# Folding clockwork rotisserie

## Who it is for and why
Home cooks and campers who want to spit-roast in an oven, on a grill or over embers, where a cable or a battery can't go. It is wound by hand, turns the roast by itself and folds away afterwards.

## What it must do
- Carry and turn a 2 kg roast, up to 120 mm across and 200 mm long, with its weight up to 10 mm off the spit's axis.
- Make one turn every 1 to 2 minutes, for at least 45 minutes on one winding.
- Wind in at most 50 turns of the hand, at no more than 1 N m, to a definite end.
- Start and stop by hand with 2 to 20 N.
- Catch the juices: 1 litre to the brim. They can be emptied with the roast in place.
- Stay up when knocked with 40 N along the spit, either way.
- Set up, and come apart for washing, without tools.

## Size and mass
- In use it fits across an oven 440 mm wide inside. At most 250 mm deep, and 210 mm high with the roast.
- The frame folds in one piece to at most 75 mm high and 400 mm long.
- At most 2.5 kg without food.

## Environment and standards
- The whole product stays in the oven, at up to 300 °C, with fat and steam.
- It works without oil.
- Whatever touches food complies with Regulation (EC) 1935/2004.

## Volume and making
- 20,000 a year.
- We are a metal housewares maker with press, wire, machining, welding, moulding and finishing shops. Outside suppliers cover castings, forgings, powder metal, plastics, glass, heat treatment, coatings, springs and standard hardware.

**Design reasoning**

## What the roast and the oven ask

- **Torque.** 2 kg hung 10 mm off the axis needs 2 × 9.81 × 0.010 = 0.20 N m at the spit, hot and at the end of the run.
- **Turns.** At 78 s a turn, 52 minutes take 40 turns. Wound one to one, that is also 40 turns of the hand.
- **Knock.** 40 N at the spit, 100.5 mm above the hinges, is 4.0 N m on an upright.
- **Heat.** 300 °C without oil rules out plastic, solder and zinc. Sliding pairs must run dry.

I carry 23 N on the spit, for some margin over 2 kg.

## Choosing how it folds, drives and keeps time

| Choice | Taken | Alternative | Why the alternative loses |
|---|---|---|---|
| Folding | uprights swing inward | uprights swing outward | 2 × (148.6 + 170.5) = 638 mm long, against 400 |
| Spring | constant-torque strip on two spools | barrel spring of about 8 turns, geared up 5 to 1 | 5 × 0.4 = 2 N m if wound directly; the limit is 1 |
| Pace | escapement with a swinging pallet | air vane | see below |
| Train, 155 to 1 | three meshes | two meshes | wheels of about 125 teeth, 100 mm across; the second would reach 104 mm from the centre of a case of 69 mm radius |

The vane fails on power. The train has to absorb at least about 0.05 N m at one turn in 78 s, or 4 mW. A 400 mm² vane at 15 mm radius, on a shaft at 119 rpm, takes about 2 µW. Power rises with the cube of speed, so it would need 13 times the speed and more gears. Air at 300 °C is also half as dense, so the pace would shift with the oven.

## A strip that fits the case and must survive its bend

The strip is 17-7PH, 0.16 × 40 mm, curled to R14 and bent backward onto a 42 mm drum. Its strain is 0.08 × (1/14 + 1/21) = 0.95 %. Torque is E·b·t³·R/24 × (1/14 + 1/21)², about 0.40 N m: 0.44 wound and 0.39 run down. Forty turns build up to a radius of 27.4 mm, inside the spool's 28 mm rim.

A notch in each spool receives a sprung lever when the strip uncovers it. One lever ends the winding and the other ends the run. At the winding stop the strip's hooked end takes the hand's pull, 36 N at 1 N m.

## From the strip to the roast

The drive spool's ratchet pushes a pawl on the main wheel, and the main wheel turns the output socket. The cook can therefore wind while the spit stands still. The train is 80/10 × 44/10 × 44/10 = 155. Its 13-tooth escape wheel strikes a balanced pallet, whose inertia sets the pace. A slide pushed under one pallet arm stops everything.

The spit is 5 mm square. With 23 N in the middle of 295 mm the moment is 1.7 N m, which is 115 MPa across the corners, with no help counted from the prongs. 2 kg spread over 200 mm makes 65 MPa, against a yield of about 110 MPa for soft 304 at 300 °C. Its far end has a 3.6 mm neck that drops into a slot. Its driven end is chamfered and enters a countersunk socket.

## Keeping the uprights up

Below each hinge, two ribbed toes meet the base's end wall. Against an outward knock they act at up to 10.5 mm: 4.0 N m / 10.5 mm / 2 = 190 N each, or about 215 N under the motor, whose overhang adds 0.5 N m. Toes can't resist an inward push, so two stays latch into each upright and take 4.0 N m / 13.2 mm / 2 = 152 N each. Their tongues are curved about the stay's own pivot, so a load on the upright doesn't lift them. A pip on each tongue snaps behind the sheet.

## Hanging the motor without tools

Three hooks on the motor's back drop over edges in the upright. The upper two are 96 mm apart, so winding with 0.54 N m, friction included, is 5.6 N there, against about 7 N, half the motor's weight. Weight keeps it seated; a harder twist at the stop tilts it until the third hook meets its slot's side.

## Materials and processes at 20,000 a year

| Pieces | Material | Process | What it asks |
|---|---|---|---|
| Base, uprights, stays | 430 sheet, 1.5 and 2 mm | progressive die | inside bends of one thickness, corner reliefs |
| Back cover, hooks, cross plates, stop slide | 304 sheet and strip | blank, form, bend | holes clear of bends |
| Tray, cup | 304, 0.4 and 0.6 mm | deep draw, trim; tray rim curled | large radii, opening walls |
| Hinge pins, rivets, pillars, storage pin, prongs | 304 wire | cold heading; hinge-pin groove turned | soft tails to set |
| Handles | 304 wire, 5 mm | CNC bending | middle-line radius of at least one wire diameter |
| Spit, socket | 304 bar | turn; spit sawn first, socket milled and broached | chip room under the square |
| Arbor | C360 brass | turn hexagon bar, mill a flat | the bar's hexagon stays |
| Movement plates, train and escape wheels | C260 brass | blank; plates reamed, wheels staked | teeth about as thick as the sheet |
| Main wheel | 430 | blank | as above |
| Pinions, pallet staff, pawls | 420, hardened | turn and hob, or blank | nothing above the tooth root beside the teeth |
| Pallet | 301 strip | blank | |
| Spools | sintered stainless; sintered bronze | press and sinter | few levels, thick walls; the drums' 40 / 4 mm = 10 to 1 is past the usual 8 to 1, so an even fill is to be tested with the supplier |
| Knob | A380 aluminium | die cast, ream, tap | draft, cored back |
| Click springs | 17-7PH wire | wire forming | hardened at 480 °C after bending |

The back cover is 304 because that grows with heat almost as much as the brass plate it is riveted to. Hard steel pivots run dry in the brass plates.

**Bought:** the spring strip, two graphite-bronze bushes, curved spring washers, E-clips, five M3 screws and one M4 set screw.

## Closing the movement before it is wound

1. Press the bushes into the plates. Rivet the slide and the storage pin to the rear plate, the stop levers to the front plate and the pawl to the main wheel. Weld the hooks to the cover.
2. Set the pillars through rear plate and cover. Fit the socket and its clip.
3. Stand in the pallet and the wheels on their staffs. Stake the main wheel to the socket, then add arbor and spools, with the strip as one slack coil.
4. Lower the front plate and rivet it. Only then screw the strip's end to the drive spool and wind. The spring stays caged even with the cup off.
5. Add cup, knob and set screw.
6. Weld the handles, pin the uprights to the base and rivet the stays. Set the toes until the uprights stand square.
7. Weld the spit set. Put in the tray, hang the motor and lay in the spit.

## Where it meets the brief and where it doesn't

| Target | Verdict |
|---|---|
| 2 kg, 10 mm off centre | To be tested: a 30 mm strip would leave about 0.16 N m at the spit, hot and run down (estimate), and 0.16 / 19.6 N = 8 mm. The 40 mm strip leaves 0.16 × 40/30 = 0.21 N m, against 0.20 asked |
| Roast 120 × 200 mm | Met: 237 mm between the cross plates; the tray, lifted over the wall, passes 6 mm below the roast |
| 1 to 2 min a turn, 45 min | To be tested: about 78 s and 52 min expected |
| Winding | Met: 40 turns, against 50; 0.44 N m plus about 0.1 of bearing friction at a coefficient of 0.6, against 1. To be tested: the strip's hook at the hard stop |
| Start and stop, 2 to 20 N | To be tested: two 4.5 N washers and two rubbing faces give 4 to 9 N at friction 0.2 to 0.5 |
| 1 litre | Met: 231 × 182 mm at half depth × 27.4 mm, less the corners, is about 1.1 litres |
| 40 N knock | **Missed** toward the motor where the base can't slide: 40 N × 118 mm = 4.7 N m tips it, against about 49 N × 85 mm = 4.2 N m with a 2 kg roast and 1.5 N m empty. The base needs a foot under the motor, reaching about 15 mm further out for the knock with the roast; empty, it would take about 110 mm, which is past the knob. To be tested: about 0.5 mm of permanent lean expected outward. Inward, the cranked stays' bending is still to be worked out |
| No tools | Met: latches, hooks and slots |
| 440 mm oven | Met: 432.5 mm from knob to handle |
| Depth, height | Met: 224 mm over the tray's lip, against 250; 190 mm, against 210, with the roast up to 118 + 60 + 10 = 188 mm |
| Folded frame | Met: 65 mm over the handles, against 75; 331 mm long, against 400 |
| 2.5 kg | **Missed:** about 2.97 kg (frame and tray 1.35, spit set 0.16, motor 1.46). Question to the buyer: may it weigh 3.1 kg? That leaves 0.13 kg for sheet that varies in thickness and for the missing foot. Thinner frame sheet would weaken it against the knock |
| 300 °C | To be tested: how far the strip relaxes in the heat, and how many windings it lasts at 0.95 % strain. The three click springs are 17-7PH wire, good to about 340 °C, as 301 wire is good only to 250 °C |
| No oil | To be tested, with the pace, and with fat and steam, which can enter by the slide's slit |
| Food contact | To be tested; spit, prongs, cross plates and tray are 304 |

The strip fills the case near its strain limit, so more torque takes a wider strip and a heavier motor. Against a strip of 30 mm, the 40 mm one costs 10 mm of depth and about 0.19 kg. The pace depends on dry friction. With the 30 mm strip I would expect 90 s a turn, and at a coefficient of 0.6 a run of 90 minutes or more: 90/40 = 2.25 minutes a turn, over the 2 asked. The pace rises with the root of the torque, so with 40 mm the usual turn takes 90 × √(30/40) = 78 s, and the one at 0.6 takes 1.5 × 78 = 117 s or more. Somewhere above that coefficient the escapement may lock. Less friction than usual shortens the run: below 45 × 60/40 = 67.5 s a turn, the 40 turns end before 45 minutes. Neither 117 s against 120 nor 0.21 N m against 0.20 outlasts the guesses in it, so both must be measured at 300 °C before release.

design.py (build123d, millimetres) builds the pieces and their assembly, and ends with product, the parts list, where each made piece names the folder of its shop programs. Its other words: bodies: what moves as one, the first standing still; joins: how the copies of a body hold; joints: a tree, each at 0 in the pose drawn; after: joints that move first; holds_by: the pair that keeps a setting, or hand, or load; loose: taken away before the rest moves; flexible: thin and springy; stops: copies that meet at the end of a range; couples: gears, screws, belts and cables; followers: pushed along until they touch; springs: their two ends; order: each copy with the way it comes from, and how far; show: about six seconds of the product at work; comes_out: pulls right out; pushed: stays until it is moved on; in_place: wound, tied or threaded where it sits; carries: the load of its use; yearly: how many are made in a year; spec: the ratings, loads, sizes and flows of such a product; turn: leaves its place by turning. Part 1 of 2:

FILE: design.py
"""Folding clockwork rotisserie: frame, tray, spit and spring motor."""
from math import acos, asin, cos, degrees, hypot, pi, radians, sin, sqrt, tan

from build123d import *


# Frame
T = 1.5  # sheet of base and uprights; also their bend radius
BASE_L, BASE_W, BASE_H = 294, 190, 14
WINDOW = (230, 150, 6)  # length, width and corner of the opening under the tray
PIN_D, KNUCKLE_R, KNUCKLE_TURN = 3, 1.6, 290
PIN_HEAD, PIN_END, PIN_CLIP = (5.2, 1.8), 1.5, (2.3, 6, 0.6)  # the clip's groove, outside and thickness to DIN 6799
HINGE_X, HINGE_Z = BASE_L / 2 + KNUCKLE_R, 17.5
BASE_KNUCKLE, UPRIGHT_KNUCKLE = (41, 55), (55.3, 72)  # from and to, across the frame
UPRIGHT_X = HINGE_X + KNUCKLE_R + T  # outer face
UPRIGHT_W, UPRIGHT_H, UPRIGHT_FOOT = 186, 188, 21
TOE_W, TOE_Z, TOE_R = 18, 0.8, 8  # outward stops, set at assembly until the upright stands square
TOE_RIB_Z, TOE_RIB = 16, (4, 18, 1.9, 2 * KNUCKLE_R)  # it stiffens the toe past the hinge, and its crest meets the base's end wall
RIB_Y, RIB_Z, RIB = 71, 76, (4, 92, 1.9, 3)  # the crest's width, length, end radius and height
AXIS_Z, FORK_W = 118, 20
HANDLE_D, HANDLE_W, HANDLE_OUT, HANDLE_Z, HANDLE_R = 5, 88, 40.5, 35, 5

# Stays
STAY_X, STAY_Z, STAY_ANGLE = 125.5, 7.8, 60
STAY_T, STAY_L, STAY_W, STAY_BACK, STAY_EYE = 2, 48.1, 9.5, 2.5, 4.6
CRANKS = [(6, 0), (10, 3.5), (25.5, 3.5), (31.5, 10.5)]  # along the stay, and inward
THUMB, THUMB_H = (13.5, 23), 5.5
LATCH_Z, TONGUE_W, LATCH_PLAY = (31.2, 42.5), 7, 0.3  # slot for the stay's tongue, which bears on both its ends; the play at the upper end, twice that at the lower
PIP_D, PIP_H, PIP_GAP = 2.6, 0.7, 0.2  # crest and height of the tongue's detent, and the tongue's play on that side
RIVET_D, RIVET_TENON, RIVET_HEAD, RIVET_HEAD_H = 4, 3, 7.2, 1.2  # shoulder and head
WASHER_D, WASHER_H, WASHER_T, SLIDE_WASHER_T = 9, 0.7, 0.3, 0.15  # curved spring washers at their working height

# Tray
TRAY_T, TRAY_H, TRAY_DRAFT = 0.4, 27.8, 11
TRAY_MOUTH = (236, 187, 17)  # length, width and corner
RIM_L, RIM_W, RIM_R, BEAD_R, BEAD_TURN = 251, 200, 25, 1.8, 310
LIP_Y, LIP_ROOT, LIP_TIP = 120, 92, 75

# Spit
SQUARE, SPIT_L, SPIT_TILT = 5, 307, 54
NECK_D, NECK_L, TIP_D = 3.6, 5, 4.8
LEAD_D = 4  # the driven end is chamfered to this
PRONG_D, PRONG_L, PRONG_X, PRONG_PITCH, DOME, POINT_L = 4, 268, -133, 30.5, 1.5, 3.5
CROSS, CROSS_T, CROSS_X = (80, 18, 2), 2, (-131.5, 108)

# Motor case: z runs from the upright toward the knob, x toward the front, y upward
COVER_T, COVER_AF, COVER_Z = 0.8, 144, 0.2
CUP_T, CUP_AF, CUP_SIDE, CUP_CORNER, CUP_H = 0.6, 137.5, 63, 12, 61.6
CUP_Z = COVER_Z + COVER_T  # the cup's flange lies on the cover all round
DIMPLE_D, COVER_DIMPLE, CUP_DIMPLE, SCREW_R = 9, 1.2, 1.4, 57  # seats of the pillars and screws
HOOKS = [(-48, 2), (48, 2), (0, -30)]
HOOK_W, HOOK_L, HOOK_R, HOOK_TURN, HOOK_SEAT, HOOK_LIFT = 5, 7, 1, 170, 0.58, 19
HOOK_FOOT, HOOK_NECK, RECESS = (22, 8), 0.5, (23, 10.5, 5, COVER_T)  # a hook's foot lies flush in a recess of the cover
KNOB_D, KNOB_Z, KNOB_DISC, KNOB_WALL, KNOB_DRAFT = 60, 63.6, 5.5, 2.2, 2
GRIP, BOSS_D, BOSS_H = (58, 8, 21.5), 16, 22.5  # the grip's length, width and height
SOCKET_D, SOCKET_Z, SOCKET_L = 13, -12.1, 9.4
SOCKET_AF, SOCKET_DEEP, SOCKET_DRILL, SOCKET_MOUTH = SQUARE + 0.25, 8.5, 5.4, 8
STRIP = 1.5  # stop slide and pallet
SLIDE_PLAY = 0.4  # each side, in the cup's slit
SLIDE_Y, TAB_X, TAB_Z, TAB_DROP = -10.5, 82, (7, 18), 10.5

# Plates and shafts of the movement
PLATE_T, PLATE_AF = 1.2, 126  # the main wheel is as thick
PLATE_WINDOWS = [((15, -43), 28), ((-30, 28), 30), ((2, 50), 16), ((19, 15), 20), ((51, 9), 15)]  # they save weight
COLLAR_H = 1.1  # drawn and tapped M3, for the cup's screws
PILLARS, PILLAR_D, PILLAR_TENON, PILLAR_L, PILLAR_HEAD = [(44.5, 38.5), (-24, 51), (-8, -55), (41, -41)], 6, 4, 56, 0.7
DECK = CUP_Z + COVER_DIMPLE + PLATE_T  # inner face of the rear plate
ROOF = DECK + PILLAR_L  # inner face of the front plate
BUSH_BORE, BUSH_D, BUSH_L, BUSH_FLANGE, BUSH_T = 8, 12, 8, 16, 2  # ISO 2795 flanged bush, sold oversize for an H7 seat
JOURNAL, FLATS, HEX = BUSH_BORE - 0.06, 6.4, 10
PILOT_BORE, PILOT_PLAY, PILOT_L = 5, 0.04, 16  # the socket's pilot runs in the arbor, so that both bushes carry it
SET_D, SET_Z, FLAT_W, FLAT_Y, KNOB_BORE_Z = 4, 10.5, 6, 3.2, 17  # the knob's M4 set screw, its flat on the arbor, and the end of the knob's bore
CLIP, CLIP_Z = (6, 12, 0.7), DECK + BUSH_T + 0.15  # groove, outside and thickness to DIN 6799

# Train of 155 to 1, escapement and stop slide
MODULE, SHIFT, BACKLASH = 0.8, 0.4, 0.08
MAIN_TEETH, WHEEL_TEETH, PINION_TEETH, PINION_D = 80, 44, 10, 9.9  # the pinions are topped, for a land of 0.4
MAIN_Z, WHEEL_T, PINION_L, PINION_Z = 10.1, 1, 5, (8.9, 7.1, 5.3)
TRAIN_ANGLES = (90, 0, -43)  # from each wheel to the pinion that it drives
STAFF_D, TAIL_D, PIVOT_BORE, PIVOT_PLAY, PIVOT_L, PIVOT_LEAD, END_PLAY = 5, 3.5, 2.5, 0.06, 1.9, 0.5, 0.15
SEAT_D, PALLET_SEAT, SEAT_TIGHT = 5.2, 3.2, 0.08  # knurled
GROOVE_D, GROOVE_W, GROOVE_RIM = 4.4, 0.5, 0.4  # behind a pinion's knurl, for the wheel's lip; the rim has the staff's diameter, and passes the bore
STAKE_R, STAKE_W, STAKE_DEEP = 3.1, 0.8, 0.35  # the ring that the staking punch leaves in a wheel
STAR_TEETH, STAR_TIP, STAR_ROOT = 13, 14, 11.7
PALLET_OFF, PALLET_TIP, PALLET_NOSE, PALLET_Z = 18, (8, 6.6), 0.6, 4.05  # the tip is the centre of a round nose
PALLET_ARM, PALLET_LUG, PALLET_HUB = 23.5, (13, -7), 3.6
SLIDE_RIVETS, STROKE = [(8, -18.5), (45, -18.5)], 6.5  # far apart, and in line with the tab
FOOT_X, FOOT_Y, FLANGE_X, ARM_X = (3, 63), -24, 45, 51

# Mainspring, spools and pawls
BAND_W, BAND_T, BAND_CURL, TURNS = 40, 0.16, 14, 40  # the curl is the radius that the free strip takes; stress factor 0.019
TORQUE = 0.4  # N m; 0.44 fully wound and 0.39 run down
DRIVE_D, DRIVE_RIM, DRIVE_HUB = 42, 56, (18, 12)  # the hub's diameter and height
STORE_D, STORE_RIM, STORE_HUB, STORE_OFF, STORE_ANGLE = 31, 38, 14, 47.5, 206  # the drive spool's rim guides the outer turns
STORE_COLLAR = (9, 2)  # on the storage pin, which is otherwise like a pillar
RIM_T, DRUM_H, DRUM_WALL, NOTCH, SLIT_W, SLIT_ANGLE = 1.5, 40, 4, 2.5, 1.5, 75
RAMP_DEEP, RAMP_ANGLE = 1.2, 20  # the slit's free side slopes, so that the stop lever rides out of it and on to the notch
BAND_SCREW = (DRIVE_D / 2 - NOTCH, 3.6, DRUM_H / 2)  # M3, in the floor of the notch and below the turns that cover it
RATCHET_TEETH, RATCHET_TIP, RATCHET_ROOT, RATCHET_H = 12, 11.5, 9, 6
PAWL_T, PAWL_L, PAWL_NOSE, PAWL_BACK, PAWL_OFF, PAWL_SHOULDER = 2, 22, 0.5, 4.8, 24.5, 4.4
LEVER_PIVOTS, PARKED = [(34.5, 330), (30.5, 100)], 28  # distance and angle from each spool; where pins hold the noses during assembly
WIRE, COIL_R, COIL_TURNS, COIL_PITCH, PRELOAD = 0.5, 2.6, 3, 0.55, 40  # fitting winds the coil tighter by the preload, in degrees
LEGS, LEG_DROPS, LEG_R, LEG_ANGLE = (11.5, 7), (1.9, 5), 1, 38.1  # the moving leg first

UP = (Align.CENTER, Align.CENTER, Align.MIN)
CORNER = (Align.MIN, Align.MIN)


def polar(radius, angle, about=(0, 0)):
    return about[0] + radius * cos(radians(angle)), about[1] + radius * sin(radians(angle))


def corner_angle(a, b, opposite):
    """The angle between sides a and b of a triangle."""
    return degrees(acos((a * a + b * b - opposite * opposite) / (2 * a * b)))


RIBS = [(RIB_Y, RIB_Z, RIB), ((UPRIGHT_W - TOE_W) / 2, TOE_RIB_Z, TOE_RIB)]
STAY_Y = BASE_W / 2 - T  # inner face of the base's long wall
LATCH_Y = STAY_Y - CRANKS[-1][1] - STAY_T / 2
TONGUE_R = hypot(UPRIGHT_X - T - STAY_X, LATCH_Z[1] - STAY_Z) - LATCH_PLAY - TONGUE_W / 2
PIP_ANGLE = degrees(acos((UPRIGHT_X - STAY_X + PIP_D / 2 + PIP_H - PIP_GAP) / TONGUE_R)) - STAY_ANGLE  # just outside the upright
PIN_GRIP = UPRIGHT_KNUCKLE[1] - BASE_KNUCKLE[0] + 0.6
SPIT_X = 0.2 - UPRIGHT_X - SOCKET_Z - SOCKET_DEEP
NECK_Z = UPRIGHT_X - T / 2 - SPIT_X
SPIN = 180 - SPIT_TILT  # spit and knob, as the motor's coordinates see them
SCREWS = [polar(SCREW_R, 67.5 + 90 * i) for i in range(4)]
TRAIN = [polar(MODULE * (MAIN_TEETH + PINION_TEETH) / 2, TRAIN_ANGLES[0])]
for heading in TRAIN_ANGLES[1:]:
    TRAIN.append(polar(MODULE * (WHEEL_TEETH + PINION_TEETH) / 2, heading, TRAIN[-1]))
PALLET_AT = polar(PALLET_OFF, -90, TRAIN[2])
STORE_AT = polar(STORE_OFF, STORE_ANGLE)
DRIVE_COIL = DRIVE_D / 2 + TURNS / 2 * BAND_T  # outer radii, half wound
STORE_COIL = sqrt((STORE_D / 2) ** 2 + (DRIVE_D / 2 + TURNS * BAND_T) ** 2 - DRIVE_COIL ** 2)
SPOOL_Z = MAIN_Z + PLATE_T + 0.2
DRUM_Z = SPOOL_Z + RATCHET_H + RIM_T
HEX_Z = MAIN_Z + PLATE_T + 0.7
HEX_END = ROOF - BUSH_T - END_PLAY
ARBOR_END = KNOB_Z + KNOB_BORE_Z - 1
KNOB_SEAT = ROOF - BUSH_T + BUSH_L + 0.4 - KNOB_Z
STORE_STEP = DRUM_Z - RIM_T - DECK
BAND_Z = DRUM_Z + 0.1
SPRING_Z = PAWL_T + 0.1 + WIRE / 2
RECESSES = [(x, y + HOOK_R - RECESS[1] / 2) for x, y in HOOKS]


def click_place(centre, distance, angle, rests_at):
    """A pawl's pivot, turned so that its nose lies rests_at from the centre."""
    return Pos(*polar(distance, angle, centre)) * Rot(Z=angle + 180 + corner_angle(distance, PAWL_L, rests_at))


NOSE_R = RATCHET_ROOT + PAWL_NOSE + 0.12
PAWL_AT = click_place((0, 0), PAWL_OFF, degrees(asin((PAWL_NOSE + 0.02) / NOSE_R)) + corner_angle(PAWL_OFF, NOSE_R, PAWL_L), NOSE_R)
SPOOLS = [((0, 0), DRIVE_COIL), (STORE_AT, STORE_COIL)]
LEVERS_AT = [click_place(at, *pivot, radius + PAWL_NOSE) for (at, radius), pivot in zip(SPOOLS, LEVER_PIVOTS)]
PARKING = [click_place(at, *pivot, PARKED) * Pos(14, 0.15) for (at, _), pivot in zip(SPOOLS, LEVER_PIVOTS)]
ANCHOR = Rot(Z=LEG_ANGLE) * Pos(-LEGS[1], -COIL_R) * Pos(Y=0.5)  # hole for a spring's fixed leg


# Outlines and features that several pieces share

def rounded(*corners):
    """A face from its corners: x, y and radius."""
    with BuildSketch() as face:
        with BuildLine():
            FilletPolyline(*[c[:2] for c in corners], radius=[c[2] for c in corners], close=True)
        make_face()
    return face.sketch


def symmetric(*half):
    return rounded(*half, *[(-x, y, r) for x, y, r in reversed(half) if x])


def octagon(across_flats, radius):
    """The motor's outline, grown or shrunk to a width; the upright and level sides are the longer ones."""
    far, near = across_flats / 2, CUP_SIDE / 2 + (across_flats - CUP_AF) / 2 * tan(pi / 8)
    return symmetric((near, -far, radius), (far, -near, radius), (far, near, radius), (near, far, radius))


def bent(thickness, *points):
    """The section of a strip, from its middle line; the inside radius is one thickness."""
    with BuildSketch() as section:
        with BuildLine():
            FilletPolyline(*points, radius=1.5 * thickness)
        trace(line_width=thickness)
    return section.sketch


def curl(span, thickness, radius, turn, leg=0):
    """A strip curled about the x axis; it starts underneath, toward -y."""
    with BuildPart() as knuckle:
        with BuildSketch(Plane.YZ.offset(min(span))):
            with BuildLine():
                CenterArc((0, 0), radius + thickness / 2, -90, -turn)
                if leg:
                    PolarLine(polar(radius + thickness / 2, -90 - turn), leg, 180 - turn)
            trace(line_width=thickness)
        extrude(amount=abs(span[1] - span[0]))
    return knuckle.part


def both(span):
    return span, (-span[0], -span[1])


def mound(length, width, radius, height):
    """The form of an emboss, from the sizes of its crest; the walls slope at 45 degrees."""
    with BuildPart() as form:
        with BuildSketch():
            RectangleRounded(length + 2 * height, width + 2 * height, radius + height)
        extrude(amount=height, taper=45)
    return form.part


def shell_form(mouth, depth, draft, radii, skin):
    """What fills a drawn shell, with a skin of metal on it; the mouth is at z = 0."""
    with BuildPart() as form:
        with BuildSketch(Plane.XY.offset(skin)):
            add(mouth)
            if skin:
                offset(amount=skin * tan(radians(45 - draft / 2)))
        extrude(amount=depth, taper=draft)
        fillet(form.faces().sort_by(Axis.Z)[-1].edges(), radii[0] + skin)
        with Locations((0, 0, skin - 10)):
            Box(320, 320, 10, align=UP)
        fillet(form.faces().filter_by(Plane.XY).sort_by(Axis.Z)[1].inner_wires()[0].edges(), radii[1] - skin)
    return form.part


def gear(teeth, shift, tip=None):
    """Involute teeth of 20 degrees; the first points along x."""
    pitch = MODULE * teeth / 2
    base, tip, root = pitch * cos(radians(20)), tip or pitch + MODULE * (1 + shift), pitch - MODULE * (1.25 - shift)
    thickness = MODULE * (pi / 2 + 2 * shift * tan(radians(20))) - BACKLASH

    def flank(radius, side, angle):
        roll = acos(min(1, base / radius))
        return polar(radius, angle + side * degrees(thickness / 2 / pitch + tan(pi / 9) - pi / 9 - tan(roll) + roll))

    start = max(base, root)
    with BuildSketch() as wheel:
        with BuildLine():
            for angle in [360 / teeth * i for i in range(teeth)]:
                for side in -1, 1:
                    ThreePointArc(*[flank(r, side, angle) for r in (start, (start + tip) / 2, tip)])
                    if root < start:
                        Line(flank(root, side, angle), flank(start, side, angle))
                Line(flank(tip, -1, angle), flank(tip, 1, angle))
                Line(flank(root, 1, angle), flank(root, -1, angle + 360 / teeth))
        make_face()
    return wheel.sketch


def turned(*profile):
    """A round piece about z, from its radii and heights."""
    with BuildPart() as piece:
        with BuildSketch(Plane.XZ):
            Polygon((0, profile[0][1]), *profile, (0, profile[-1][1]), align=None)
        revolve(axis=Axis.Z)
    return piece.part


def dome(diameter, height):
    """A round head that stands on z = 0."""
    radius = (diameter ** 2 / 4 + height ** 2) / (2 * height)
    with BuildPart() as head:
        with Locations((0, 0, height - radius)):
            Sphere(radius)
        split(bisect_by=Plane.XY)
    return head.part


# Frame

def make_base():
    x, y = BASE_L / 2 - T / 2, BASE_W / 2 - T / 2
    with BuildPart() as base:
        with BuildSketch(Plane.YZ):
            add(bent(T, (-y, BASE_H), (-y, T / 2), (y, T / 2), (y, BASE_H)))
        extrude(amount=BASE_L / 2 - 2 * T, both=True)
        with BuildSketch(Plane.XZ):
            add(bent(T, (-x, BASE_H), (-x, T / 2), (x, T / 2), (x, BASE_H)))
        extrude(amount=BASE_W / 2 - 2 * T, both=True)
        with Locations((0, -y, 2 * T), (0, y, 2 * T)):  # the long walls close the corners
            Box(BASE_L, T, BASE_H - 2 * T, align=UP)
        for side in -1, 1:
            for span in both(BASE_KNUCKLE):
                with Locations(Plane((side * HINGE_X, 0, HINGE_Z), x_dir=(0, -side, 0), z_dir=(side, 0, 0))):
                    add(curl(span, T, KNUCKLE_R, KNUCKLE_TURN))
                with Locations((side * x, sum(span) / 2, BASE_H)):
                    Box(T, abs(span[1] - span[0]), HINGE_Z - BASE_H, align=UP)
        with BuildSketch():
            RectangleRounded(*WINDOW)
        extrude(amount=T, mode=Mode.SUBTRACT)
        with Locations(Plane.XZ), Locations((-STAY_X, STAY_Z), (STAY_X, STAY_Z)):
            Cylinder(RIVET_TENON / 2 + 0.05, BASE_W, mode=Mode.SUBTRACT)
    return base.part


def upright_face(for_motor):
    """x runs across the frame, y upward."""
    side, (k0, k1), top = UPRIGHT_W / 2, UPRIGHT_KNUCKLE, UPRIGHT_H
    seat = AXIS_Z - NECK_D / 2
    fork = [(FORK_W / 2, AXIS_Z - 7.5, 7)] if for_motor else [(4, seat, 3.7)]
    (hook_x, hook_y), slot = HOOKS[1], HOOK_W + 0.6
    sill, left = AXIS_Z + hook_y + HOOK_SEAT, hook_x - slot / 2
    latch_w = STAY_T + PIP_H + 0.5  # the pip passes when the tongue gives way inward
    latch_y = LATCH_Y + STAY_T / 2 + PIP_GAP - latch_w / 2
    with BuildSketch() as face:
        add(symmetric((0, 36, 4), (38, 97, 1.2), (38, 29, 2), (k0, 29, 2), (k0, HINGE_Z, 0), (k1, HINGE_Z, 0), (k1, UPRIGHT_FOOT, 0.8),
                      (side - TOE_W, UPRIGHT_FOOT, 0.8), (side - TOE_W, TOE_Z, TOE_R), (side, TOE_Z, TOE_R), (side, top, 12), (FORK_W / 2, top, 8), *fork))
        kite = rounded((left, sill, 0.3), (left + slot, sill, 0.3), (58, 137, 3), (59, 162, 0.8), (left, sill + HOOK_LIFT, 3))
        add([kite, mirror(kite, Plane.YZ, mode=Mode.PRIVATE)], mode=Mode.SUBTRACT)
        with Locations((-latch_y, sum(LATCH_Z) / 2), (latch_y, sum(LATCH_Z) / 2)):
            RectangleRounded(latch_w, LATCH_Z[1] - LATCH_Z[0], 0.3, mode=Mode.SUBTRACT)
        if for_motor:  # slot for the third hook
            with Locations((0, AXIS_Z + HOOKS[2][1] + HOOK_SEAT)):
                RectangleRounded(slot, HOOK_LIFT - 1, 0.3, align=(Align.CENTER, Align.MIN), mode=Mode.SUBTRACT)
    return face.sketch


def make_upright(for_motor):
    with BuildPart() as upright:
        extrude(upright_face(for_motor), T, dir=(0, 0, 1))
        with Locations((0, HINGE_Z, T + KNUCKLE_R)):
            add([curl(span, T, KNUCKLE_R, KNUCKLE_TURN) for span in both(UPRIGHT_KNUCKLE)])
        for x, y, rib in RIBS:
            for z, mode in (T, Mode.ADD), (0, Mode.SUBTRACT):
                with Locations((-x, y, z), (x, y, z)):
                    add(mound(*rib), mode=mode)
    return upright.part


def make_motor_upright():
    return make_upright(True)


def make_spit_upright():
    return make_upright(False)


def stay_outline():
    """x runs along the stay from its pivot. The tongue's arcs are centred on the pivot, so that a load on the upright doesn't lift it."""
    low, half = TONGUE_R - TONGUE_W / 2, TONGUE_W / 2
    with BuildSketch() as outline:  # the nose meets the upright, and ends the swing
        belly = STAY_BACK - STAY_W
        add(rounded((-4, belly, 6), (low, belly, 0), (low + 2, -3, 0), (STAY_L, -1.1, 1.5), (STAY_L, STAY_BACK, 1.5), (-4, STAY_BACK, 3)))
        Circle(STAY_EYE)
        SlotArc(CenterArc((0, 0), TONGUE_R, PIP_ANGLE, -PIP_ANGLE - 1, mode=Mode.PRIVATE), TONGUE_W)  # the end is round and leaves metal about the pip
        with Locations(Rot(Z=PIP_ANGLE) * Pos(TONGUE_R)):  # its lower corner is full, and holds the upright against leaning outward
            add(rounded((0, 0, 0), (-half, 0, 0), (-half, -half, 1), (0, -half, 0)))
        Circle(RIVET_D / 2 + 0.1, mode=Mode.SUBTRACT)
    return outline.sketch

def make_right_stay():
    with BuildPart() as stay:
        with BuildSketch(Plane.XZ):
            add(bent(STAY_T, *[(x, z + STAY_T / 2) for x, z in [(-STAY_W, 0), *CRANKS, (60, CRANKS[-1][1])]]))
        extrude(amount=20, both=True)
        extrude(stay_outline(), 20, dir=(0, 0, 1), mode=Mode.INTERSECT)
        z = CRANKS[1][1] + STAY_T / 2
        with BuildSketch(Plane.YZ.offset(THUMB[0])):  # thumb tab
            add(bent(STAY_T, (0, z), (STAY_BACK + 1.5 * STAY_T, z), (STAY_BACK + 1.5 * STAY_T, z + THUMB_H)))
        extrude(amount=THUMB[1] - THUMB[0])
        for z, mode in (0, Mode.ADD), (STAY_T, Mode.SUBTRACT):  # the pip snaps behind the upright as the stay rocks on its spring washer: 5 to 12 N
            with Locations((*polar(TONGUE_R, PIP_ANGLE), CRANKS[-1][1] + z - PIP_H)):
                Cone(PIP_D / 2, PIP_D / 2 + PIP_H, PIP_H, align=UP, mode=mode)
    return stay.part


def make_left_stay():
    return mirror(make_right_stay(), Plane.XZ)

def make_rivet(shoulder, grip, height, as_set):
    """The shoulder bears on z = 0; the tail is set to a round head."""
    head = dome(4.6, height)
    tail = 0 if as_set else head.volume / (pi * RIVET_TENON ** 2 / 4)
    with BuildPart() as rivet:
        add(turned((RIVET_TENON / 2, -grip - tail), (RIVET_TENON / 2, 0), (RIVET_D / 2, 0), (RIVET_D / 2, shoulder),
                   (RIVET_HEAD / 2, shoulder), (RIVET_HEAD / 2, shoulder + RIVET_HEAD_H)))
        fillet(rivet.edges().sort_by(Axis.Z)[-1], 0.5)
        if as_set:
            with Locations(Plane.XY.offset(-grip).reverse()):
                add(head)
    return rivet.part


def make_stay_rivet(as_set=True):
    return make_rivet(STAY_T + WASHER_H, T, 1, as_set)


def make_shoulder_rivet(as_set=True):
    return make_rivet(STRIP + WASHER_H, PLATE_T, 0.7, as_set)


def make_pawl_rivet(as_set=True):
    return make_rivet(PAWL_SHOULDER, PLATE_T, 0.7, as_set)


def make_hinge_pin():
    """The head bears on z = 0; a clip holds the other end."""
    r, groove, far = PIN_D / 2, PIN_CLIP[0] / 2, PIN_GRIP + PIN_CLIP[2] + 0.05
    with BuildPart() as pin:
        add(turned((r, 0), (r, PIN_GRIP), (groove, PIN_GRIP), (groove, far), (r, far), (r, far + PIN_END - 0.3), (r - 0.3, far + PIN_END)))
        with Locations(Plane.XY.reverse()):
            add(dome(*PIN_HEAD))
    return pin.part


def make_handle():
    with BuildPart() as handle:
        with BuildLine() as path:
            y = HANDLE_W / 2
            FilletPolyline((0, -y), (HANDLE_OUT, -y), (HANDLE_OUT, y), (0, y), radius=HANDLE_R)
        with BuildSketch(path.line ^ 0):
            Circle(HANDLE_D / 2)
        sweep()
    return handle.part


def tray_rim():
    return symmetric((LIP_TIP, -LIP_Y, 15), (LIP_ROOT, -RIM_W / 2, 15), (RIM_L / 2, -RIM_W / 2, RIM_R), (RIM_L / 2, RIM_W / 2, RIM_R))


def make_tray(skirt=0):
    """Upside down, the rim at z = 0. The bead is curled from a straight skirt, so that the cut edge lies inside it."""
    length, width, radius = TRAY_MOUTH
    mouth = symmetric((length / 2, -width / 2, radius), (length / 2, width / 2, radius))
    with BuildPart() as tray:
        for skin, mode in (TRAY_T, Mode.ADD), (0, Mode.SUBTRACT):
            add(shell_form(mouth, TRAY_H - TRAY_T, TRAY_DRAFT, (5, 3), skin), mode=mode)
        extrude(tray_rim(), TRAY_H, dir=(0, 0, 1), mode=Mode.INTERSECT)
        with BuildSketch(Plane.YZ):
            with BuildLine():
                bead = CenterArc((RIM_W / 2, BEAD_R), BEAD_R - TRAY_T / 2, -90, 90 if skirt else BEAD_TURN)
                if skirt:
                    PolarLine(bead @ 1, skirt, 90)
            trace(line_width=TRAY_T)
        sweep(path=tray_rim().wire(), is_frenet=False)
    return tray.part


# Spit

def make_spit():
    neck = NECK_Z - NECK_L / 2
    with BuildPart() as spit:
        Box(SQUARE, SQUARE, neck, align=UP)
        add(turned((LEAD_D / 2, 0), (LEAD_D / 2 + 2, 2), (LEAD_D / 2 + 2, neck)), mode=Mode.INTERSECT)
        add(turned((NECK_D / 2, neck), (NECK_D / 2, neck + NECK_L), (TIP_D / 2, neck + NECK_L), (TIP_D / 2, SPIT_L - 1.5), (1, SPIT_L)))  # tip
    return spit.part


def make_prong():
    with BuildPart() as prong:
        add(turned((PRONG_D / 2, DOME), (PRONG_D / 2, PRONG_L - POINT_L), (0.4, PRONG_L)))
        with Locations(Plane.XY.offset(DOME).reverse()):
            add(dome(PRONG_D, DOME))
    return prong.part


def make_cross_plate():
    with BuildPart() as plate:
        with BuildSketch():
            RectangleRounded(*CROSS)
            RectangleRounded(SQUARE + 0.4, SQUARE + 0.4, 0.3, mode=Mode.SUBTRACT)
            with GridLocations(2 * PRONG_PITCH, 0, 2, 1):
                Circle(PRONG_D / 2 + 0.1, mode=Mode.SUBTRACT)
        extrude(amount=CROSS_T)
    return plate.part


# Motor case

def cup_form(skin):
    """The dimples sink the screw heads."""
    with BuildPart() as form:
        add(shell_form(octagon(CUP_AF, CUP_CORNER), CUP_H - CUP_T, 1, (5.5, 2.6), skin))
        with Locations(*[(*at, CUP_H - CUP_T + skin - CUP_DIMPLE) for at in SCREWS]):
            bottom = DIMPLE_D / 2 - skin * tan(pi / 8)
            Cone(bottom, bottom + CUP_DIMPLE, CUP_DIMPLE, align=UP, mode=Mode.SUBTRACT)
    return form.part


def make_cup():
    with BuildPart() as cup:
        add(cup_form(CUP_T))
        add(cup_form(0), mode=Mode.SUBTRACT)
        extrude(octagon(COVER_AF, CUP_CORNER + 3.5), CUP_H, dir=(0, 0, 1), mode=Mode.INTERSECT)
        with Locations((0, 0, CUP_H)):  # holes for the bush and the M3 screws
            Hole(BUSH_D / 2 + 0.5)
            with Locations(*SCREWS):
                Hole(1.7)
        with Locations((CUP_AF / 2, SLIDE_Y - STRIP / 2, 0)):  # slit for the stop slide
            Box(12, STRIP + 2 * SLIDE_PLAY, TAB_Z[1] + 0.5 - CUP_Z, align=UP, mode=Mode.SUBTRACT)
    return cup.part


def cover_face():
    with BuildSketch() as face:
        add(octagon(COVER_AF, CUP_CORNER + 3.5))
        Circle(BUSH_D / 2 + 0.5, mode=Mode.SUBTRACT)
    return face.sketch


def make_back_cover():
    with BuildPart() as cover:
        extrude(cover_face(), COVER_T, dir=(0, 0, 1))
        for z, mode in (COVER_T, Mode.ADD), (0, Mode.SUBTRACT):
            with Locations(*[(*at, z) for at in PILLARS]):
                Cone(DIMPLE_D / 2 + COVER_DIMPLE, DIMPLE_D / 2, COVER_DIMPLE, align=UP, mode=mode)
            with Locations(*[(*at, z) for at in RECESSES]):
                add(mound(*RECESS), mode=mode)
        with Locations(*PILLARS):
            Hole(PILLAR_TENON / 2 + 0.05)
    return cover.part


def hook_foot():
    """A cross bar just under the curl; each end takes a 4 mm spot weld, clear of the leg."""
    width, height = HOOK_FOOT
    end = height / 2 - 0.1
    return symmetric((width / 2, -HOOK_NECK - height, end), (width / 2, -HOOK_NECK, end), (HOOK_W / 2, -HOOK_NECK, COVER_T / 2), (HOOK_W / 2, 0, 0))


def make_hook():
    with BuildPart() as hook:
        extrude(hook_foot(), COVER_T, dir=(0, 0, 1))
        with Locations((0, 0, -HOOK_R)):
            add(curl((-HOOK_W / 2, HOOK_W / 2), COVER_T, HOOK_R, HOOK_TURN, HOOK_L), rotation=(180, 0, 0))
    return hook.part


def make_knob(machined=True):
    length, width, height = GRIP
    ceiling = KNOB_DISC - KNOB_WALL
    with BuildPart() as knob:
        with BuildSketch():
            RectangleRounded(length, width, 1.5)
        extrude(amount=height, taper=KNOB_DRAFT / 2)
        with BuildSketch(Plane.XZ):
            add(symmetric((length / 2, 0, 0), (length / 2 - 1, height, 7)))
        extrude(amount=width, both=True, mode=Mode.INTERSECT)
        for diameter, top in (BOSS_D, BOSS_H), (KNOB_D, KNOB_DISC):
            Cone(diameter / 2, diameter / 2 - top * tan(radians(KNOB_DRAFT)), top, align=UP)
        fillet(knob.faces().sort_by(Axis.Z)[-1].edges(), 0.8)
        fillet(knob.faces().filter_by(Plane.XY).group_by(Axis.Z)[1][0].inner_wires().edges(), 0.6)
        with BuildSketch():  # cored from behind
            Circle(KNOB_D / 2 - KNOB_WALL)
        extrude(amount=ceiling, taper=5, mode=Mode.SUBTRACT)
        with Locations((0, 0, KNOB_SEAT)):
            Cone(BOSS_D / 2 - 1, BOSS_D / 2 - 0.8, ceiling - KNOB_SEAT, align=UP)
        with BuildSketch(Plane.XY.offset(ceiling)), GridLocations(35, 0, 2, 1):
            SlotOverall(16, 3.8)
        extrude(amount=12.5, taper=3, mode=Mode.SUBTRACT)
        for face in [f for f in knob.faces().filter_by(Plane.XY) if f.normal_at().Z < 0 and f.center().Z >= ceiling - 0.01]:
            fillet(face.outer_wire().edges(), 0.8)
        if machined:  # reamed for the arbor, and tapped from the side for the set screw
            add(turned((BUSH_BORE / 2, KNOB_SEAT), (BUSH_BORE / 2, KNOB_BORE_Z), (BUSH_BORE / 2 - 0.1, KNOB_BORE_Z), (BUSH_BORE / 2 - 0.1, KNOB_BORE_Z + 0.5),
                       (0.01, KNOB_BORE_Z + 2.85)), mode=Mode.SUBTRACT)
            with Locations(Plane((0, 0, SET_Z), z_dir=(0, 1, 0))):
                Cylinder(SET_D / 2, BOSS_D, align=UP, mode=Mode.SUBTRACT)
        else:
            with Locations((0, 0, KNOB_SEAT)):
                Cone(BUSH_BORE / 2 - 0.3, BUSH_BORE / 2 - 0.9, KNOB_BORE_Z + 0.5 - KNOB_SEAT, align=UP, mode=Mode.SUBTRACT)
            fillet(knob.edges(Select.LAST).filter_by(GeomType.CIRCLE).sort_by(Axis.Z)[-1], 0.8)
    return knob.part


def slide_foot():
    (x0, x1), root = FOOT_X, SLIDE_Y - 2 * STRIP
    finger, reach = PALLET_AT[0] - PALLET_LUG[0] + 0.5, PALLET_AT[1] + PALLET_LUG[1] - 0.1
    with BuildSketch() as foot:
        add(rounded((x0, FOOT_Y, 2), (x1, FOOT_Y, 2), (x1, root, 0), (finger + 7, root, 1), (finger + 7, reach, 1),
                    (finger + 3, reach, 1), (finger, reach - 3, 1), (finger, root, 1), (x0, root, 2)))
        with Locations(*[(x + STROKE / 2, y) for x, y in SLIDE_RIVETS]):
            SlotCenterToCenter(STROKE - 0.2, RIVET_D + 0.2, mode=Mode.SUBTRACT)
    return foot.sketch


def make_stop_slide():
    """Its finger slides under a lug of the pallet and halves the swing, so that no tooth can pass."""
    y, (low, high) = SLIDE_Y - STRIP / 2, (z - DECK for z in TAB_Z)
    with BuildPart() as slide:
        extrude(slide_foot(), STRIP, dir=(0, 0, 1))
        with BuildSketch(Plane.YZ.offset(FLANGE_X)):
            add(bent(STRIP, (SLIDE_Y - 3 * STRIP, STRIP / 2), (y, STRIP / 2), (y, low + 4)))
        extrude(amount=FOOT_X[1] - FLANGE_X)
        with BuildSketch(Plane.XY.offset(low)):
            add(bent(STRIP, (ARM_X, y), (TAB_X - STRIP / 2, y), (TAB_X - STRIP / 2, SLIDE_Y - TAB_DROP)))
        extrude(amount=high - low)
    return slide.part


def flatted(play=0):
    with BuildSketch() as section:
        Circle(JOURNAL / 2 + play)
        Rectangle(FLATS + 2 * play, FLATS + 2 * play, mode=Mode.INTERSECT)
    return section.sketch


def make_socket(as_set=True):
    """The output shaft. Its square is staked over the main wheel, round the pilot."""
    collar, head, head_h, pilot, top = SOCKET_Z + SOCKET_L, 4.3, 0.5, (PILOT_BORE - PILOT_PLAY) / 2, HEX_Z + PILOT_L
    groove, far, drill = CLIP[0] / 2, CLIP_Z + CLIP[2] + 0.05, SOCKET_DRILL / 2
    tail = 0 if as_set else head_h * pi * (head ** 2 - pilot ** 2) / (flatted().area - pi * pilot ** 2)
    with BuildPart() as socket:
        add(turned((SOCKET_D / 2, SOCKET_Z), (SOCKET_D / 2, collar), (JOURNAL / 2, collar), (JOURNAL / 2, CLIP_Z), (groove, CLIP_Z), (groove, far),
                   (JOURNAL / 2, far), (JOURNAL / 2, MAIN_Z), (pilot, MAIN_Z), (pilot, top - 0.5), (pilot - 0.5, top)))
        chamfer(socket.edges().sort_by(Axis.Z)[0], 0.5)
        with BuildSketch(Plane.XY.offset(MAIN_Z)):
            add(flatted())
        extrude(amount=PLATE_T + tail)
        if as_set:
            with Locations((0, 0, MAIN_Z + PLATE_T)):
                Cylinder(head, head_h, align=UP)
        with Locations((0, 0, SOCKET_Z)):  # the countersunk mouth leads the spit in
            add(turned((SOCKET_MOUTH / 2, 0), (drill, SOCKET_MOUTH / 2 - drill), (drill, SOCKET_DEEP + 2), (0.01, SOCKET_DEEP + 3.6)), mode=Mode.SUBTRACT)
            Box(SOCKET_AF, SOCKET_AF, SOCKET_DEEP, align=UP, mode=Mode.SUBTRACT)
    return socket.part


# Movement

REAMED = [((0, 0), BUSH_D), *[(at, PIVOT_BORE) for at in [*TRAIN, PALLET_AT]]]
PUNCHED = [*PLATE_WINDOWS, *[(at, PILLAR_TENON + 0.1) for at in [*PILLARS, STORE_AT]],
           *[(tuple(at)[:2], RIVET_TENON + 0.1) for at in [*SLIDE_RIVETS, *[lever.position for lever in LEVERS_AT]]],
           *[(tuple(at.position)[:2], 1.5) for at in [*PARKING, *[lever * ANCHOR for lever in LEVERS_AT]]]]


def plate_face(holes):
    with BuildSketch() as face:
        add(octagon(PLATE_AF, 10))
        for at, diameter in holes:
            with Locations(at):
                Circle(diameter / 2, mode=Mode.SUBTRACT)
    return face.sketch


def make_movement_plate():
    """Brass, in which the hard pivots run dry. One piece serves as rear and as front plate."""
    with BuildPart() as plate:
        extrude(plate_face(REAMED + PUNCHED), PLATE_T, dir=(0, 0, 1))
        with Locations(*[(*at, -COLLAR_H) for at in SCREWS]):
            Cylinder((3 + PLATE_T) / 2, COLLAR_H, align=UP)
            Cylinder(1.5, COLLAR_H + PLATE_T, align=UP, mode=Mode.SUBTRACT)
    return plate.part


def post_profile(grip, as_set, *middle):
    """A post that is riveted through both plates, so that the wound movement stays shut with the cup off."""
    r, tenon, top = PILLAR_D / 2, PILLAR_TENON / 2, PILLAR_L + PLATE_T
    tail = PILLAR_HEAD * (r / tenon) ** 2 + 0.06
    end = [(tenon, 0), (r, 0), (r, PILLAR_HEAD)] if as_set else [(tenon, tail - 0.4), (tenon - 0.4, tail)]
    return [*[(x, -grip - z) for x, z in reversed(end)], (tenon, 0), (r, 0), *middle, (r, PILLAR_L), (tenon, PILLAR_L), *[(x, top + z) for x, z in end]]


def pillar_profile(as_set):
    return post_profile(PLATE_T + COVER_T, as_set)


def storage_pin_profile(as_set):
    r, collar, under = PILLAR_D / 2, STORE_COLLAR[0] / 2, STORE_STEP - STORE_COLLAR[1]
    return post_profile(PLATE_T, as_set, (r, under), (collar, under), (collar, STORE_STEP), (r, STORE_STEP))


def make_pillar():
    return turned(*pillar_profile(True))


def make_storage_pin():
    return turned(*storage_pin_profile(True))


def make_arbor():
    r, bore, floor = JOURNAL / 2, PILOT_BORE / 2, HEX_Z + PILOT_L + 1
    with BuildPart() as arbor:
        with BuildSketch(Plane.XY.offset(HEX_Z)):
            RegularPolygon(HEX / 2, 6, major_radius=False)
        extrude(amount=HEX_END - HEX_Z)
        add(turned((r, HEX_END), (r, ARBOR_END - 0.5), (r - 0.5, ARBOR_END)))
        add(turned((bore, HEX_Z), (bore, floor), (bore - 0.1, floor), (bore - 0.1, floor + 1), (0.01, floor + 2.45)), mode=Mode.SUBTRACT)
        with Locations((0, FLAT_Y, KNOB_Z + SET_Z)):
            Box(JOURNAL, JOURNAL, FLAT_W, align=(Align.CENTER, Align.MIN, Align.CENTER), mode=Mode.SUBTRACT)
    return arbor.part


def drum(diameter, slit=False):
    """A drum's section: a notch for the stop lever, whose floor runs out in a curve."""
    with BuildSketch() as section:
        Circle(diameter / 2)
        with Locations((diameter / 2 - NOTCH, 0)):
            RectangleRounded(diameter, diameter, 0.5, align=CORNER, mode=Mode.SUBTRACT)
        fillet(section.vertices().sort_by(Axis.Y)[-1], diameter / 4)
        if slit:
            with PolarLocations(diameter / 2, 1, SLIT_ANGLE):
                SlotOverall(6, SLIT_W, mode=Mode.SUBTRACT)
                with Locations(Pos(-RAMP_DEEP, -SLIT_W / 2) * Rot(Z=RAMP_ANGLE)):
                    Rectangle(6, 6, align=(Align.MIN, Align.MAX), mode=Mode.SUBTRACT)
    return section.sketch


def spool(section, rim, hub, hub_h):
    """A hollow drum and a hub on a rim; z = 0 is the face that the spring lies against."""
    with BuildPart() as body:
        with BuildSketch():
            add(section)
            offset(amount=-DRUM_WALL, mode=Mode.SUBTRACT)
        extrude(amount=DRUM_H)
        Cylinder(hub / 2, hub_h, align=UP)
        with Locations((0, 0, -RIM_T)):
            Cylinder(rim / 2, RIM_T, align=UP)
    return body.part


def ratchet():
    with BuildSketch() as teeth:
        Polygon(*[polar(r, 360 / RATCHET_TEETH * i) for i in range(RATCHET_TEETH) for r in (RATCHET_TIP, RATCHET_ROOT)], align=None)
        fillet([v for v in teeth.vertices() if hypot(v.X, v.Y) > RATCHET_TIP - 0.1], 0.3)
    return teeth.sketch


def make_drive_spool(tapped=True):
    with BuildPart() as drive:
        add(spool(drum(DRIVE_D), DRIVE_RIM, *DRIVE_HUB))
        extrude(ratchet(), RATCHET_H + RIM_T, dir=(0, 0, -1))
        with BuildSketch():
            RegularPolygon(HEX / 2 + 0.05, 6, major_radius=False)
        extrude(amount=DRUM_H, both=True, mode=Mode.SUBTRACT)
        if tapped:
            with Locations(Plane(BAND_SCREW, z_dir=(-1, 0, 0))):
                Cylinder(1.5, DRUM_WALL + 1, align=UP, mode=Mode.SUBTRACT)
    return drive.part


def make_storage_spool():
    """The strip's own curl grips this drum, and keeps its hook in the slit."""
    with BuildPart() as storage:
        add(spool(drum(STORE_D, slit=True), STORE_RIM, STORE_HUB, DRUM_H))
        Hole(PILLAR_D / 2 + 0.07)
    return storage.part

def make_main_wheel():
    with BuildPart() as wheel:
        with BuildSketch():
            add(gear(MAIN_TEETH, -SHIFT))
            add(flatted(0.03), mode=Mode.SUBTRACT)
            with Locations(PAWL_AT):
                Circle(RIVET_TENON / 2 + 0.05, mode=Mode.SUBTRACT)
            with Locations(PAWL_AT * ANCHOR):
                Circle(0.75, mode=Mode.SUBTRACT)
        extrude(amount=PLATE_T)
    return wheel.part


def staked_wheel(outline, as_set):
    """The pinion is too hard to rivet, so a ring punch stakes a lip of the brass into its groove."""
    with BuildPart() as wheel:
        extrude(outline, WHEEL_T, dir=(0, 0, 1))
        Hole((SEAT_D - SEAT_TIGHT) / 2)
        if as_set:
            Cylinder(SEAT_D / 2, GROOVE_W, align=UP)
            Hole(GROOVE_D / 2)
            with BuildSketch(Plane.XZ):
                Polygon((STAKE_R - STAKE_W / 2, 0), (STAKE_R + STAKE_W / 2, 0), (STAKE_R, STAKE_DEEP), align=None)
            revolve(axis=Axis.Z, mode=Mode.SUBTRACT)
    return wheel.part


def make_train_wheel(as_set=True):
    return staked_wheel(gear(WHEEL_TEETH, -SHIFT), as_set)


def staff_profile(*middle):
    """From the rear pivot to the front one; their ends are chamfered to find the plates."""
    low, high, pivot, straight = DECK + END_PLAY, ROOF - END_PLAY, (PIVOT_BORE - PIVOT_PLAY) / 2, PIVOT_L - PIVOT_LEAD
    return [(pivot - PIVOT_LEAD, low - PIVOT_L), (pivot, low - straight), (pivot, low), (middle[0][0], low), *middle,
            (STAFF_D / 2, high), (pivot, high), (pivot, high + straight), (pivot - PIVOT_LEAD, high + PIVOT_L)]

def pinion_profile(stage, radius):
    """The wheel is pressed on the knurled seat, up to the pinion, and is then shut in between pinion and rim."""
    low, high = PINION_Z[stage], PINION_Z[stage] + PINION_L
    groove = low - WHEEL_T
    return staff_profile((TAIL_D / 2, groove - GROOVE_RIM), (STAFF_D / 2, groove - GROOVE_RIM), (STAFF_D / 2, groove), (SEAT_D / 2, groove + GROOVE_W),
                         (SEAT_D / 2, low), (radius, low), (radius, high), (STAFF_D / 2, high))


PALLET_STAFF = staff_profile((PALLET_SEAT / 2, PALLET_Z + STRIP), (STAFF_D / 2, PALLET_Z + STRIP))


def make_pallet_staff():
    return turned(*PALLET_STAFF)


def make_pinion(stage):
    with BuildPart() as pinion:
        add(turned(*pinion_profile(stage, 3)))
        with BuildSketch(Plane.XY.offset(PINION_Z[stage])):
            add(gear(PINION_TEETH, SHIFT, PINION_D / 2))
        extrude(amount=PINION_L)
        with BuildSketch(Plane.XY.offset(PINION_Z[stage] - WHEEL_T)):
            Circle(SEAT_D / 2)
            Circle(GROOVE_D / 2, mode=Mode.SUBTRACT)
        extrude(amount=GROOVE_W, mode=Mode.SUBTRACT)
    return pinion.part


def make_first_pinion():
    return make_pinion(0)


def make_second_pinion():
    return make_pinion(1)


def make_escape_pinion():
    return make_pinion(2)


def make_escape_wheel(as_set=True):
    return staked_wheel(rounded(*[(*polar((STAR_TIP, STAR_ROOT)[i % 2], 90 + 180 / STAR_TEETH * i), 0.4) for i in range(2 * STAR_TEETH)]), as_set)


def make_pallet():
    """Two noses of 70 degrees span two and a half teeth. The balanced arms give the inertia that sets the pace."""
    x, y = polar(PALLET_NOSE / sin(radians(35)), 125, PALLET_TIP)
    lug_x, lug_y = PALLET_LUG
    with BuildPart() as pallet:
        extrude(symmetric((lug_x - 3.5, -PALLET_HUB, 2), (lug_x, lug_y, 1), (PALLET_ARM, lug_y, 1), (PALLET_ARM, y - (PALLET_ARM - x) * tan(radians(20)), 1),
                          (x, y, PALLET_NOSE), (x, PALLET_HUB, 1)), STRIP, dir=(0, 0, 1))
        Hole((PALLET_SEAT - SEAT_TIGHT) / 2)
    return pallet.part


def make_pawl():
    """One is the ratchet's pawl, and two are the stop levers of the spools."""
    back = PAWL_BACK - PAWL_NOSE
    with BuildPart() as pawl:
        with BuildSketch():
            add(rounded((0, back, 0), (2.2, -3.9, 0), (12, 1.4, 6), (17, 1.4, 6), (PAWL_L, 0, 0), (PAWL_L - 2, back, 1)))
            offset(amount=PAWL_NOSE)
            Circle(5)
            Circle(RIVET_D / 2 + 0.1, mode=Mode.SUBTRACT)
        extrude(amount=PAWL_T)
    return pawl.part


def make_pawl_spring():
    """One leg hooks over the pawl's back, the other stands in a hole."""
    top = SPRING_Z + COIL_TURNS * COIL_PITCH
    with BuildPart() as spring:
        with Locations((0, 0, SPRING_Z - WIRE / 2)):
            Cylinder(COIL_R + WIRE / 2 + 0.02, top - SPRING_Z + WIRE + 0.02, align=UP)
            Hole(COIL_R - WIRE / 2 - 0.02)
        for x, z, drop in (LEGS[0], SPRING_Z + 0.01, LEG_DROPS[0]), (-LEGS[1], top, LEG_DROPS[1]):
            with BuildLine() as leg:
                FilletPolyline((0, -COIL_R, z), (x, -COIL_R, z), (x, -COIL_R, z - drop), radius=LEG_R)
            with BuildSketch(leg.line ^ 0):
                Circle(WIRE / 2)
            sweep(path=leg.line)
    return spring.part


def make_lever_spring():
    return mirror(make_pawl_spring(), Plane.XY)


# Bought parts

def make_drive_coil():
    """The turns of the mainspring that lie on the drive spool; the annealed end is screwed down in the notch."""
    with BuildPart() as coil:
        with BuildSketch():
            add(drum(DRIVE_D))
            offset(amount=BAND_T)
            with Locations((0, 0.6)):
                Rectangle(DRIVE_D, DRIVE_D, align=CORNER, mode=Mode.INTERSECT)
            add(Circle(DRIVE_COIL - BAND_T, mode=Mode.PRIVATE) - Circle(DRIVE_D / 2, mode=Mode.PRIVATE))
            add(drum(DRIVE_D), mode=Mode.SUBTRACT)
        extrude(amount=BAND_W)
        with Locations(Pos(Z=DRUM_Z - BAND_Z) * Plane(BAND_SCREW, z_dir=(1, 0, 0)).location):
            Cylinder(1.6, 1, mode=Mode.SUBTRACT)
    return coil.part


def make_storage_coil():
    """The turns that lie on the storage spool; the end is hooked into the slit."""
    with BuildPart() as coil:
        with BuildSketch():
            Circle(STORE_COIL - BAND_T)
            Circle(STORE_D / 2, mode=Mode.SUBTRACT)
            with PolarLocations(STORE_D / 2 + 0.1, 1, SLIT_ANGLE), Locations((0, SLIT_W / 2 - BAND_T)):
                Rectangle(2.3, BAND_T, align=(Align.MAX, Align.MIN))
        extrude(amount=BAND_W)
    return coil.part


def make_mainspring():
    """The running part of the strip: the outer turn on each spool, and the span that crosses between them."""
    lean = degrees(acos((DRIVE_COIL + STORE_COIL - BAND_T) / STORE_OFF))
    with BuildPart() as spring:
        with BuildSketch():
            for at, radius in SPOOLS:
                with Locations(at):
                    Circle(radius)
                    Circle(radius - BAND_T, mode=Mode.SUBTRACT)
            with PolarLocations(DRIVE_COIL - BAND_T + 0.01, 1, STORE_ANGLE - lean):
                Rectangle(BAND_T - 0.02, STORE_OFF * sin(radians(lean)), align=CORNER)
        extrude(amount=BAND_W)
    return spring.part


def make_bush():
    with BuildPart() as bush:
        add(turned((BUSH_D / 2, BUSH_T - BUSH_L), (BUSH_D / 2, 0), (BUSH_FLANGE / 2, 0), (BUSH_FLANGE / 2, BUSH_T)))
        Hole(BUSH_BORE / 2)
        chamfer(bush.faces().sort_by(Axis.Z)[0].edges(), 0.4)
    return bush.part


def curved_washer(thickness):
    with BuildPart() as washer:
        with BuildSketch(Plane.XZ):
            with BuildLine():
                ThreePointArc((-WASHER_D / 2, thickness / 2), (0, WASHER_H - thickness / 2), (WASHER_D / 2, thickness / 2))
            trace(line_width=thickness)
        extrude(amount=WASHER_D, both=True)
        Cylinder(WASHER_D / 2 - 0.02, 2, mode=Mode.INTERSECT)
        Hole(RIVET_D / 2 + 0.1)
    return washer.part


def make_spring_washer():
    return curved_washer(WASHER_T)


def make_slide_washer():
    return curved_washer(SLIDE_WASHER_T)


def e_clip(groove, outside, thickness):
    with BuildPart() as clip:
        with BuildSketch():
            Circle(outside / 2)
            Circle(groove / 2, mode=Mode.SUBTRACT)
            Rectangle(outside / 2, 0.87 * groove, align=(Align.MIN, Align.CENTER), mode=Mode.SUBTRACT)
        extrude(amount=thickness)
    return clip.part


def make_clip():
    return e_clip(*CLIP)


def make_hinge_clip():
    return e_clip(*PIN_CLIP)


def make_set_screw():
    with BuildPart() as screw:
        add(turned((1.55, -4), (SET_D / 2, -3.5), (SET_D / 2, 0)))
        with BuildSketch():
            RegularPolygon(1, 6, major_radius=False)
        extrude(amount=-1.5, mode=Mode.SUBTRACT)
    return screw.part


def make_screw():
    with BuildPart() as screw:
        add(turned((1.15, -5), (1.5, -4.65), (1.5, 0), (2.85, 0), (2.85, 0.25)))
        with Locations((0, 0, 0.25)):
            add(dome(5.7, 1.55))
        with BuildSketch(Plane.XY.offset(0.6)):
            RegularPolygon(1, 6, major_radius=False)
        extrude(amount=2, mode=Mode.SUBTRACT)
    return screw.part


# Places in the product
LEFT = Plane((-UPRIGHT_X, 0, 0), x_dir=(0, 1, 0), z_dir=(1, 0, 0)).location
MOTOR = Plane((-UPRIGHT_X, 0, AXIS_Z), x_dir=(0, -1, 0), z_dir=(-1, 0, 0)).location
SPIT = Plane((0, 0, AXIS_Z), x_dir=(0, *polar(1, SPIT_TILT)), z_dir=(1, 0, 0)).location
ROTOR = MOTOR * Rot(Z=SPIN)
ENDS = [Rot(Z=180), Rot()]  # left and right
CORNERS = [(-1, -1), (-1, 1), (1, -1), (1, 1)]
PIVOTS = [Plane((x * STAY_X, y * STAY_Y, STAY_Z), x_dir=(x * cos(radians(STAY_ANGLE)), 0, sin(radians(STAY_ANGLE))), z_dir=(0, -y, 0)).location for x, y in CORNERS]
CLICK = ROTOR * Pos(Z=MAIN_Z + PLATE_T) * PAWL_AT
LEVERS = [MOTOR * Pos(Z=ROOF) * lever for lever in LEVERS_AT]
HINGES = [Plane((x * HINGE_X, y * (BASE_KNUCKLE[0] - 0.3), HINGE_Z), x_dir=(-x, 0, 0), z_dir=(0, y, 0)).location for x, y in CORNERS]
ON_DECK = [MOTOR * Pos(*at, DECK) for at in SLIDE_RIVETS]
STAFFS = [MOTOR * Pos(*at) * Rot(Z=mesh + 180 + 180 / PINION_TEETH) for at, mesh in zip(TRAIN, TRAIN_ANGLES)]
PALLET = MOTOR * Pos(*PALLET_AT)
BAND_END = ROTOR * Pos(BAND_T, 0, DRUM_Z) * Plane(BAND_SCREW, z_dir=(1, 0, 0)).location
SET_SCREW = ROTOR * Plane((0, FLAT_Y + 4, KNOB_Z + SET_Z), z_dir=(0, 1, 0)).location
FLIP = Rot(X=180)

if __name__ == "__main__":
    right_stay, left_stay, washer, pawl = make_right_stay(), make_left_stay(), make_spring_washer(), make_pawl()
    stay_rivet, rivet, pawl_rivet = make_stay_rivet(), make_shoulder_rivet(), make_pawl_rivet()
    handle, pin, prong, cross_plate, plate, pillar = make_handle(), make_hinge_pin(), make_prong(), make_cross_plate(), make_movement_plate(), make_pillar()
    bush, screw, wheel, lever_spring = make_bush(), make_screw(), make_train_wheel(), make_lever_spring()
    hinge_clip, hook, slide_washer = make_hinge_clip(), make_hook(), make_slide_washer()
    assembly = Compound(children=[
        Pos() * make_base(),  # Base-1
        LEFT * make_motor_upright(),  # Motor upright-1
        Rot(Z=180) * LEFT * make_spit_upright(),  # Spit upright-1
        *[at * pin for at in HINGES],  # Hinge pin
        *[at * Pos(Z=PIN_GRIP) * hinge_clip for at in HINGES],  # Hinge clip
        *[end * Pos(UPRIGHT_X, 0, HANDLE_Z) * handle for end in ENDS],  # Handle
        *[PIVOTS[i] * right_stay for i in (0, 3)],  # Right stay
        *[PIVOTS[i] * left_stay for i in (1, 2)],  # Left stay
        *[at * stay_rivet for at in PIVOTS],  # Stay rivet
        *[at * rivet for at in ON_DECK],  # Shoulder rivet
        *[at * Pos(Z=STAY_T) * washer for at in PIVOTS],  # Spring washer
        *[at * Pos(Z=STRIP) * slide_washer for at in ON_DECK],  # Slide washer
        Pos(Z=T + TRAY_H) * Rot(Y=180) * make_tray(),  # Tray-1
        SPIT * Pos(Z=SPIT_X) * make_spit(),  # Spit-1
        *[SPIT * Pos(side * PRONG_PITCH, 0, PRONG_X) * prong for side in (-1, 1)],  # Prong
        *[SPIT * Pos(Z=x) * cross_plate for x in CROSS_X],  # Cross plate
        MOTOR * Pos(Z=CUP_Z) * make_cup(),  # Cup-1
        MOTOR * Pos(Z=COVER_Z) * make_back_cover(),  # Back cover-1
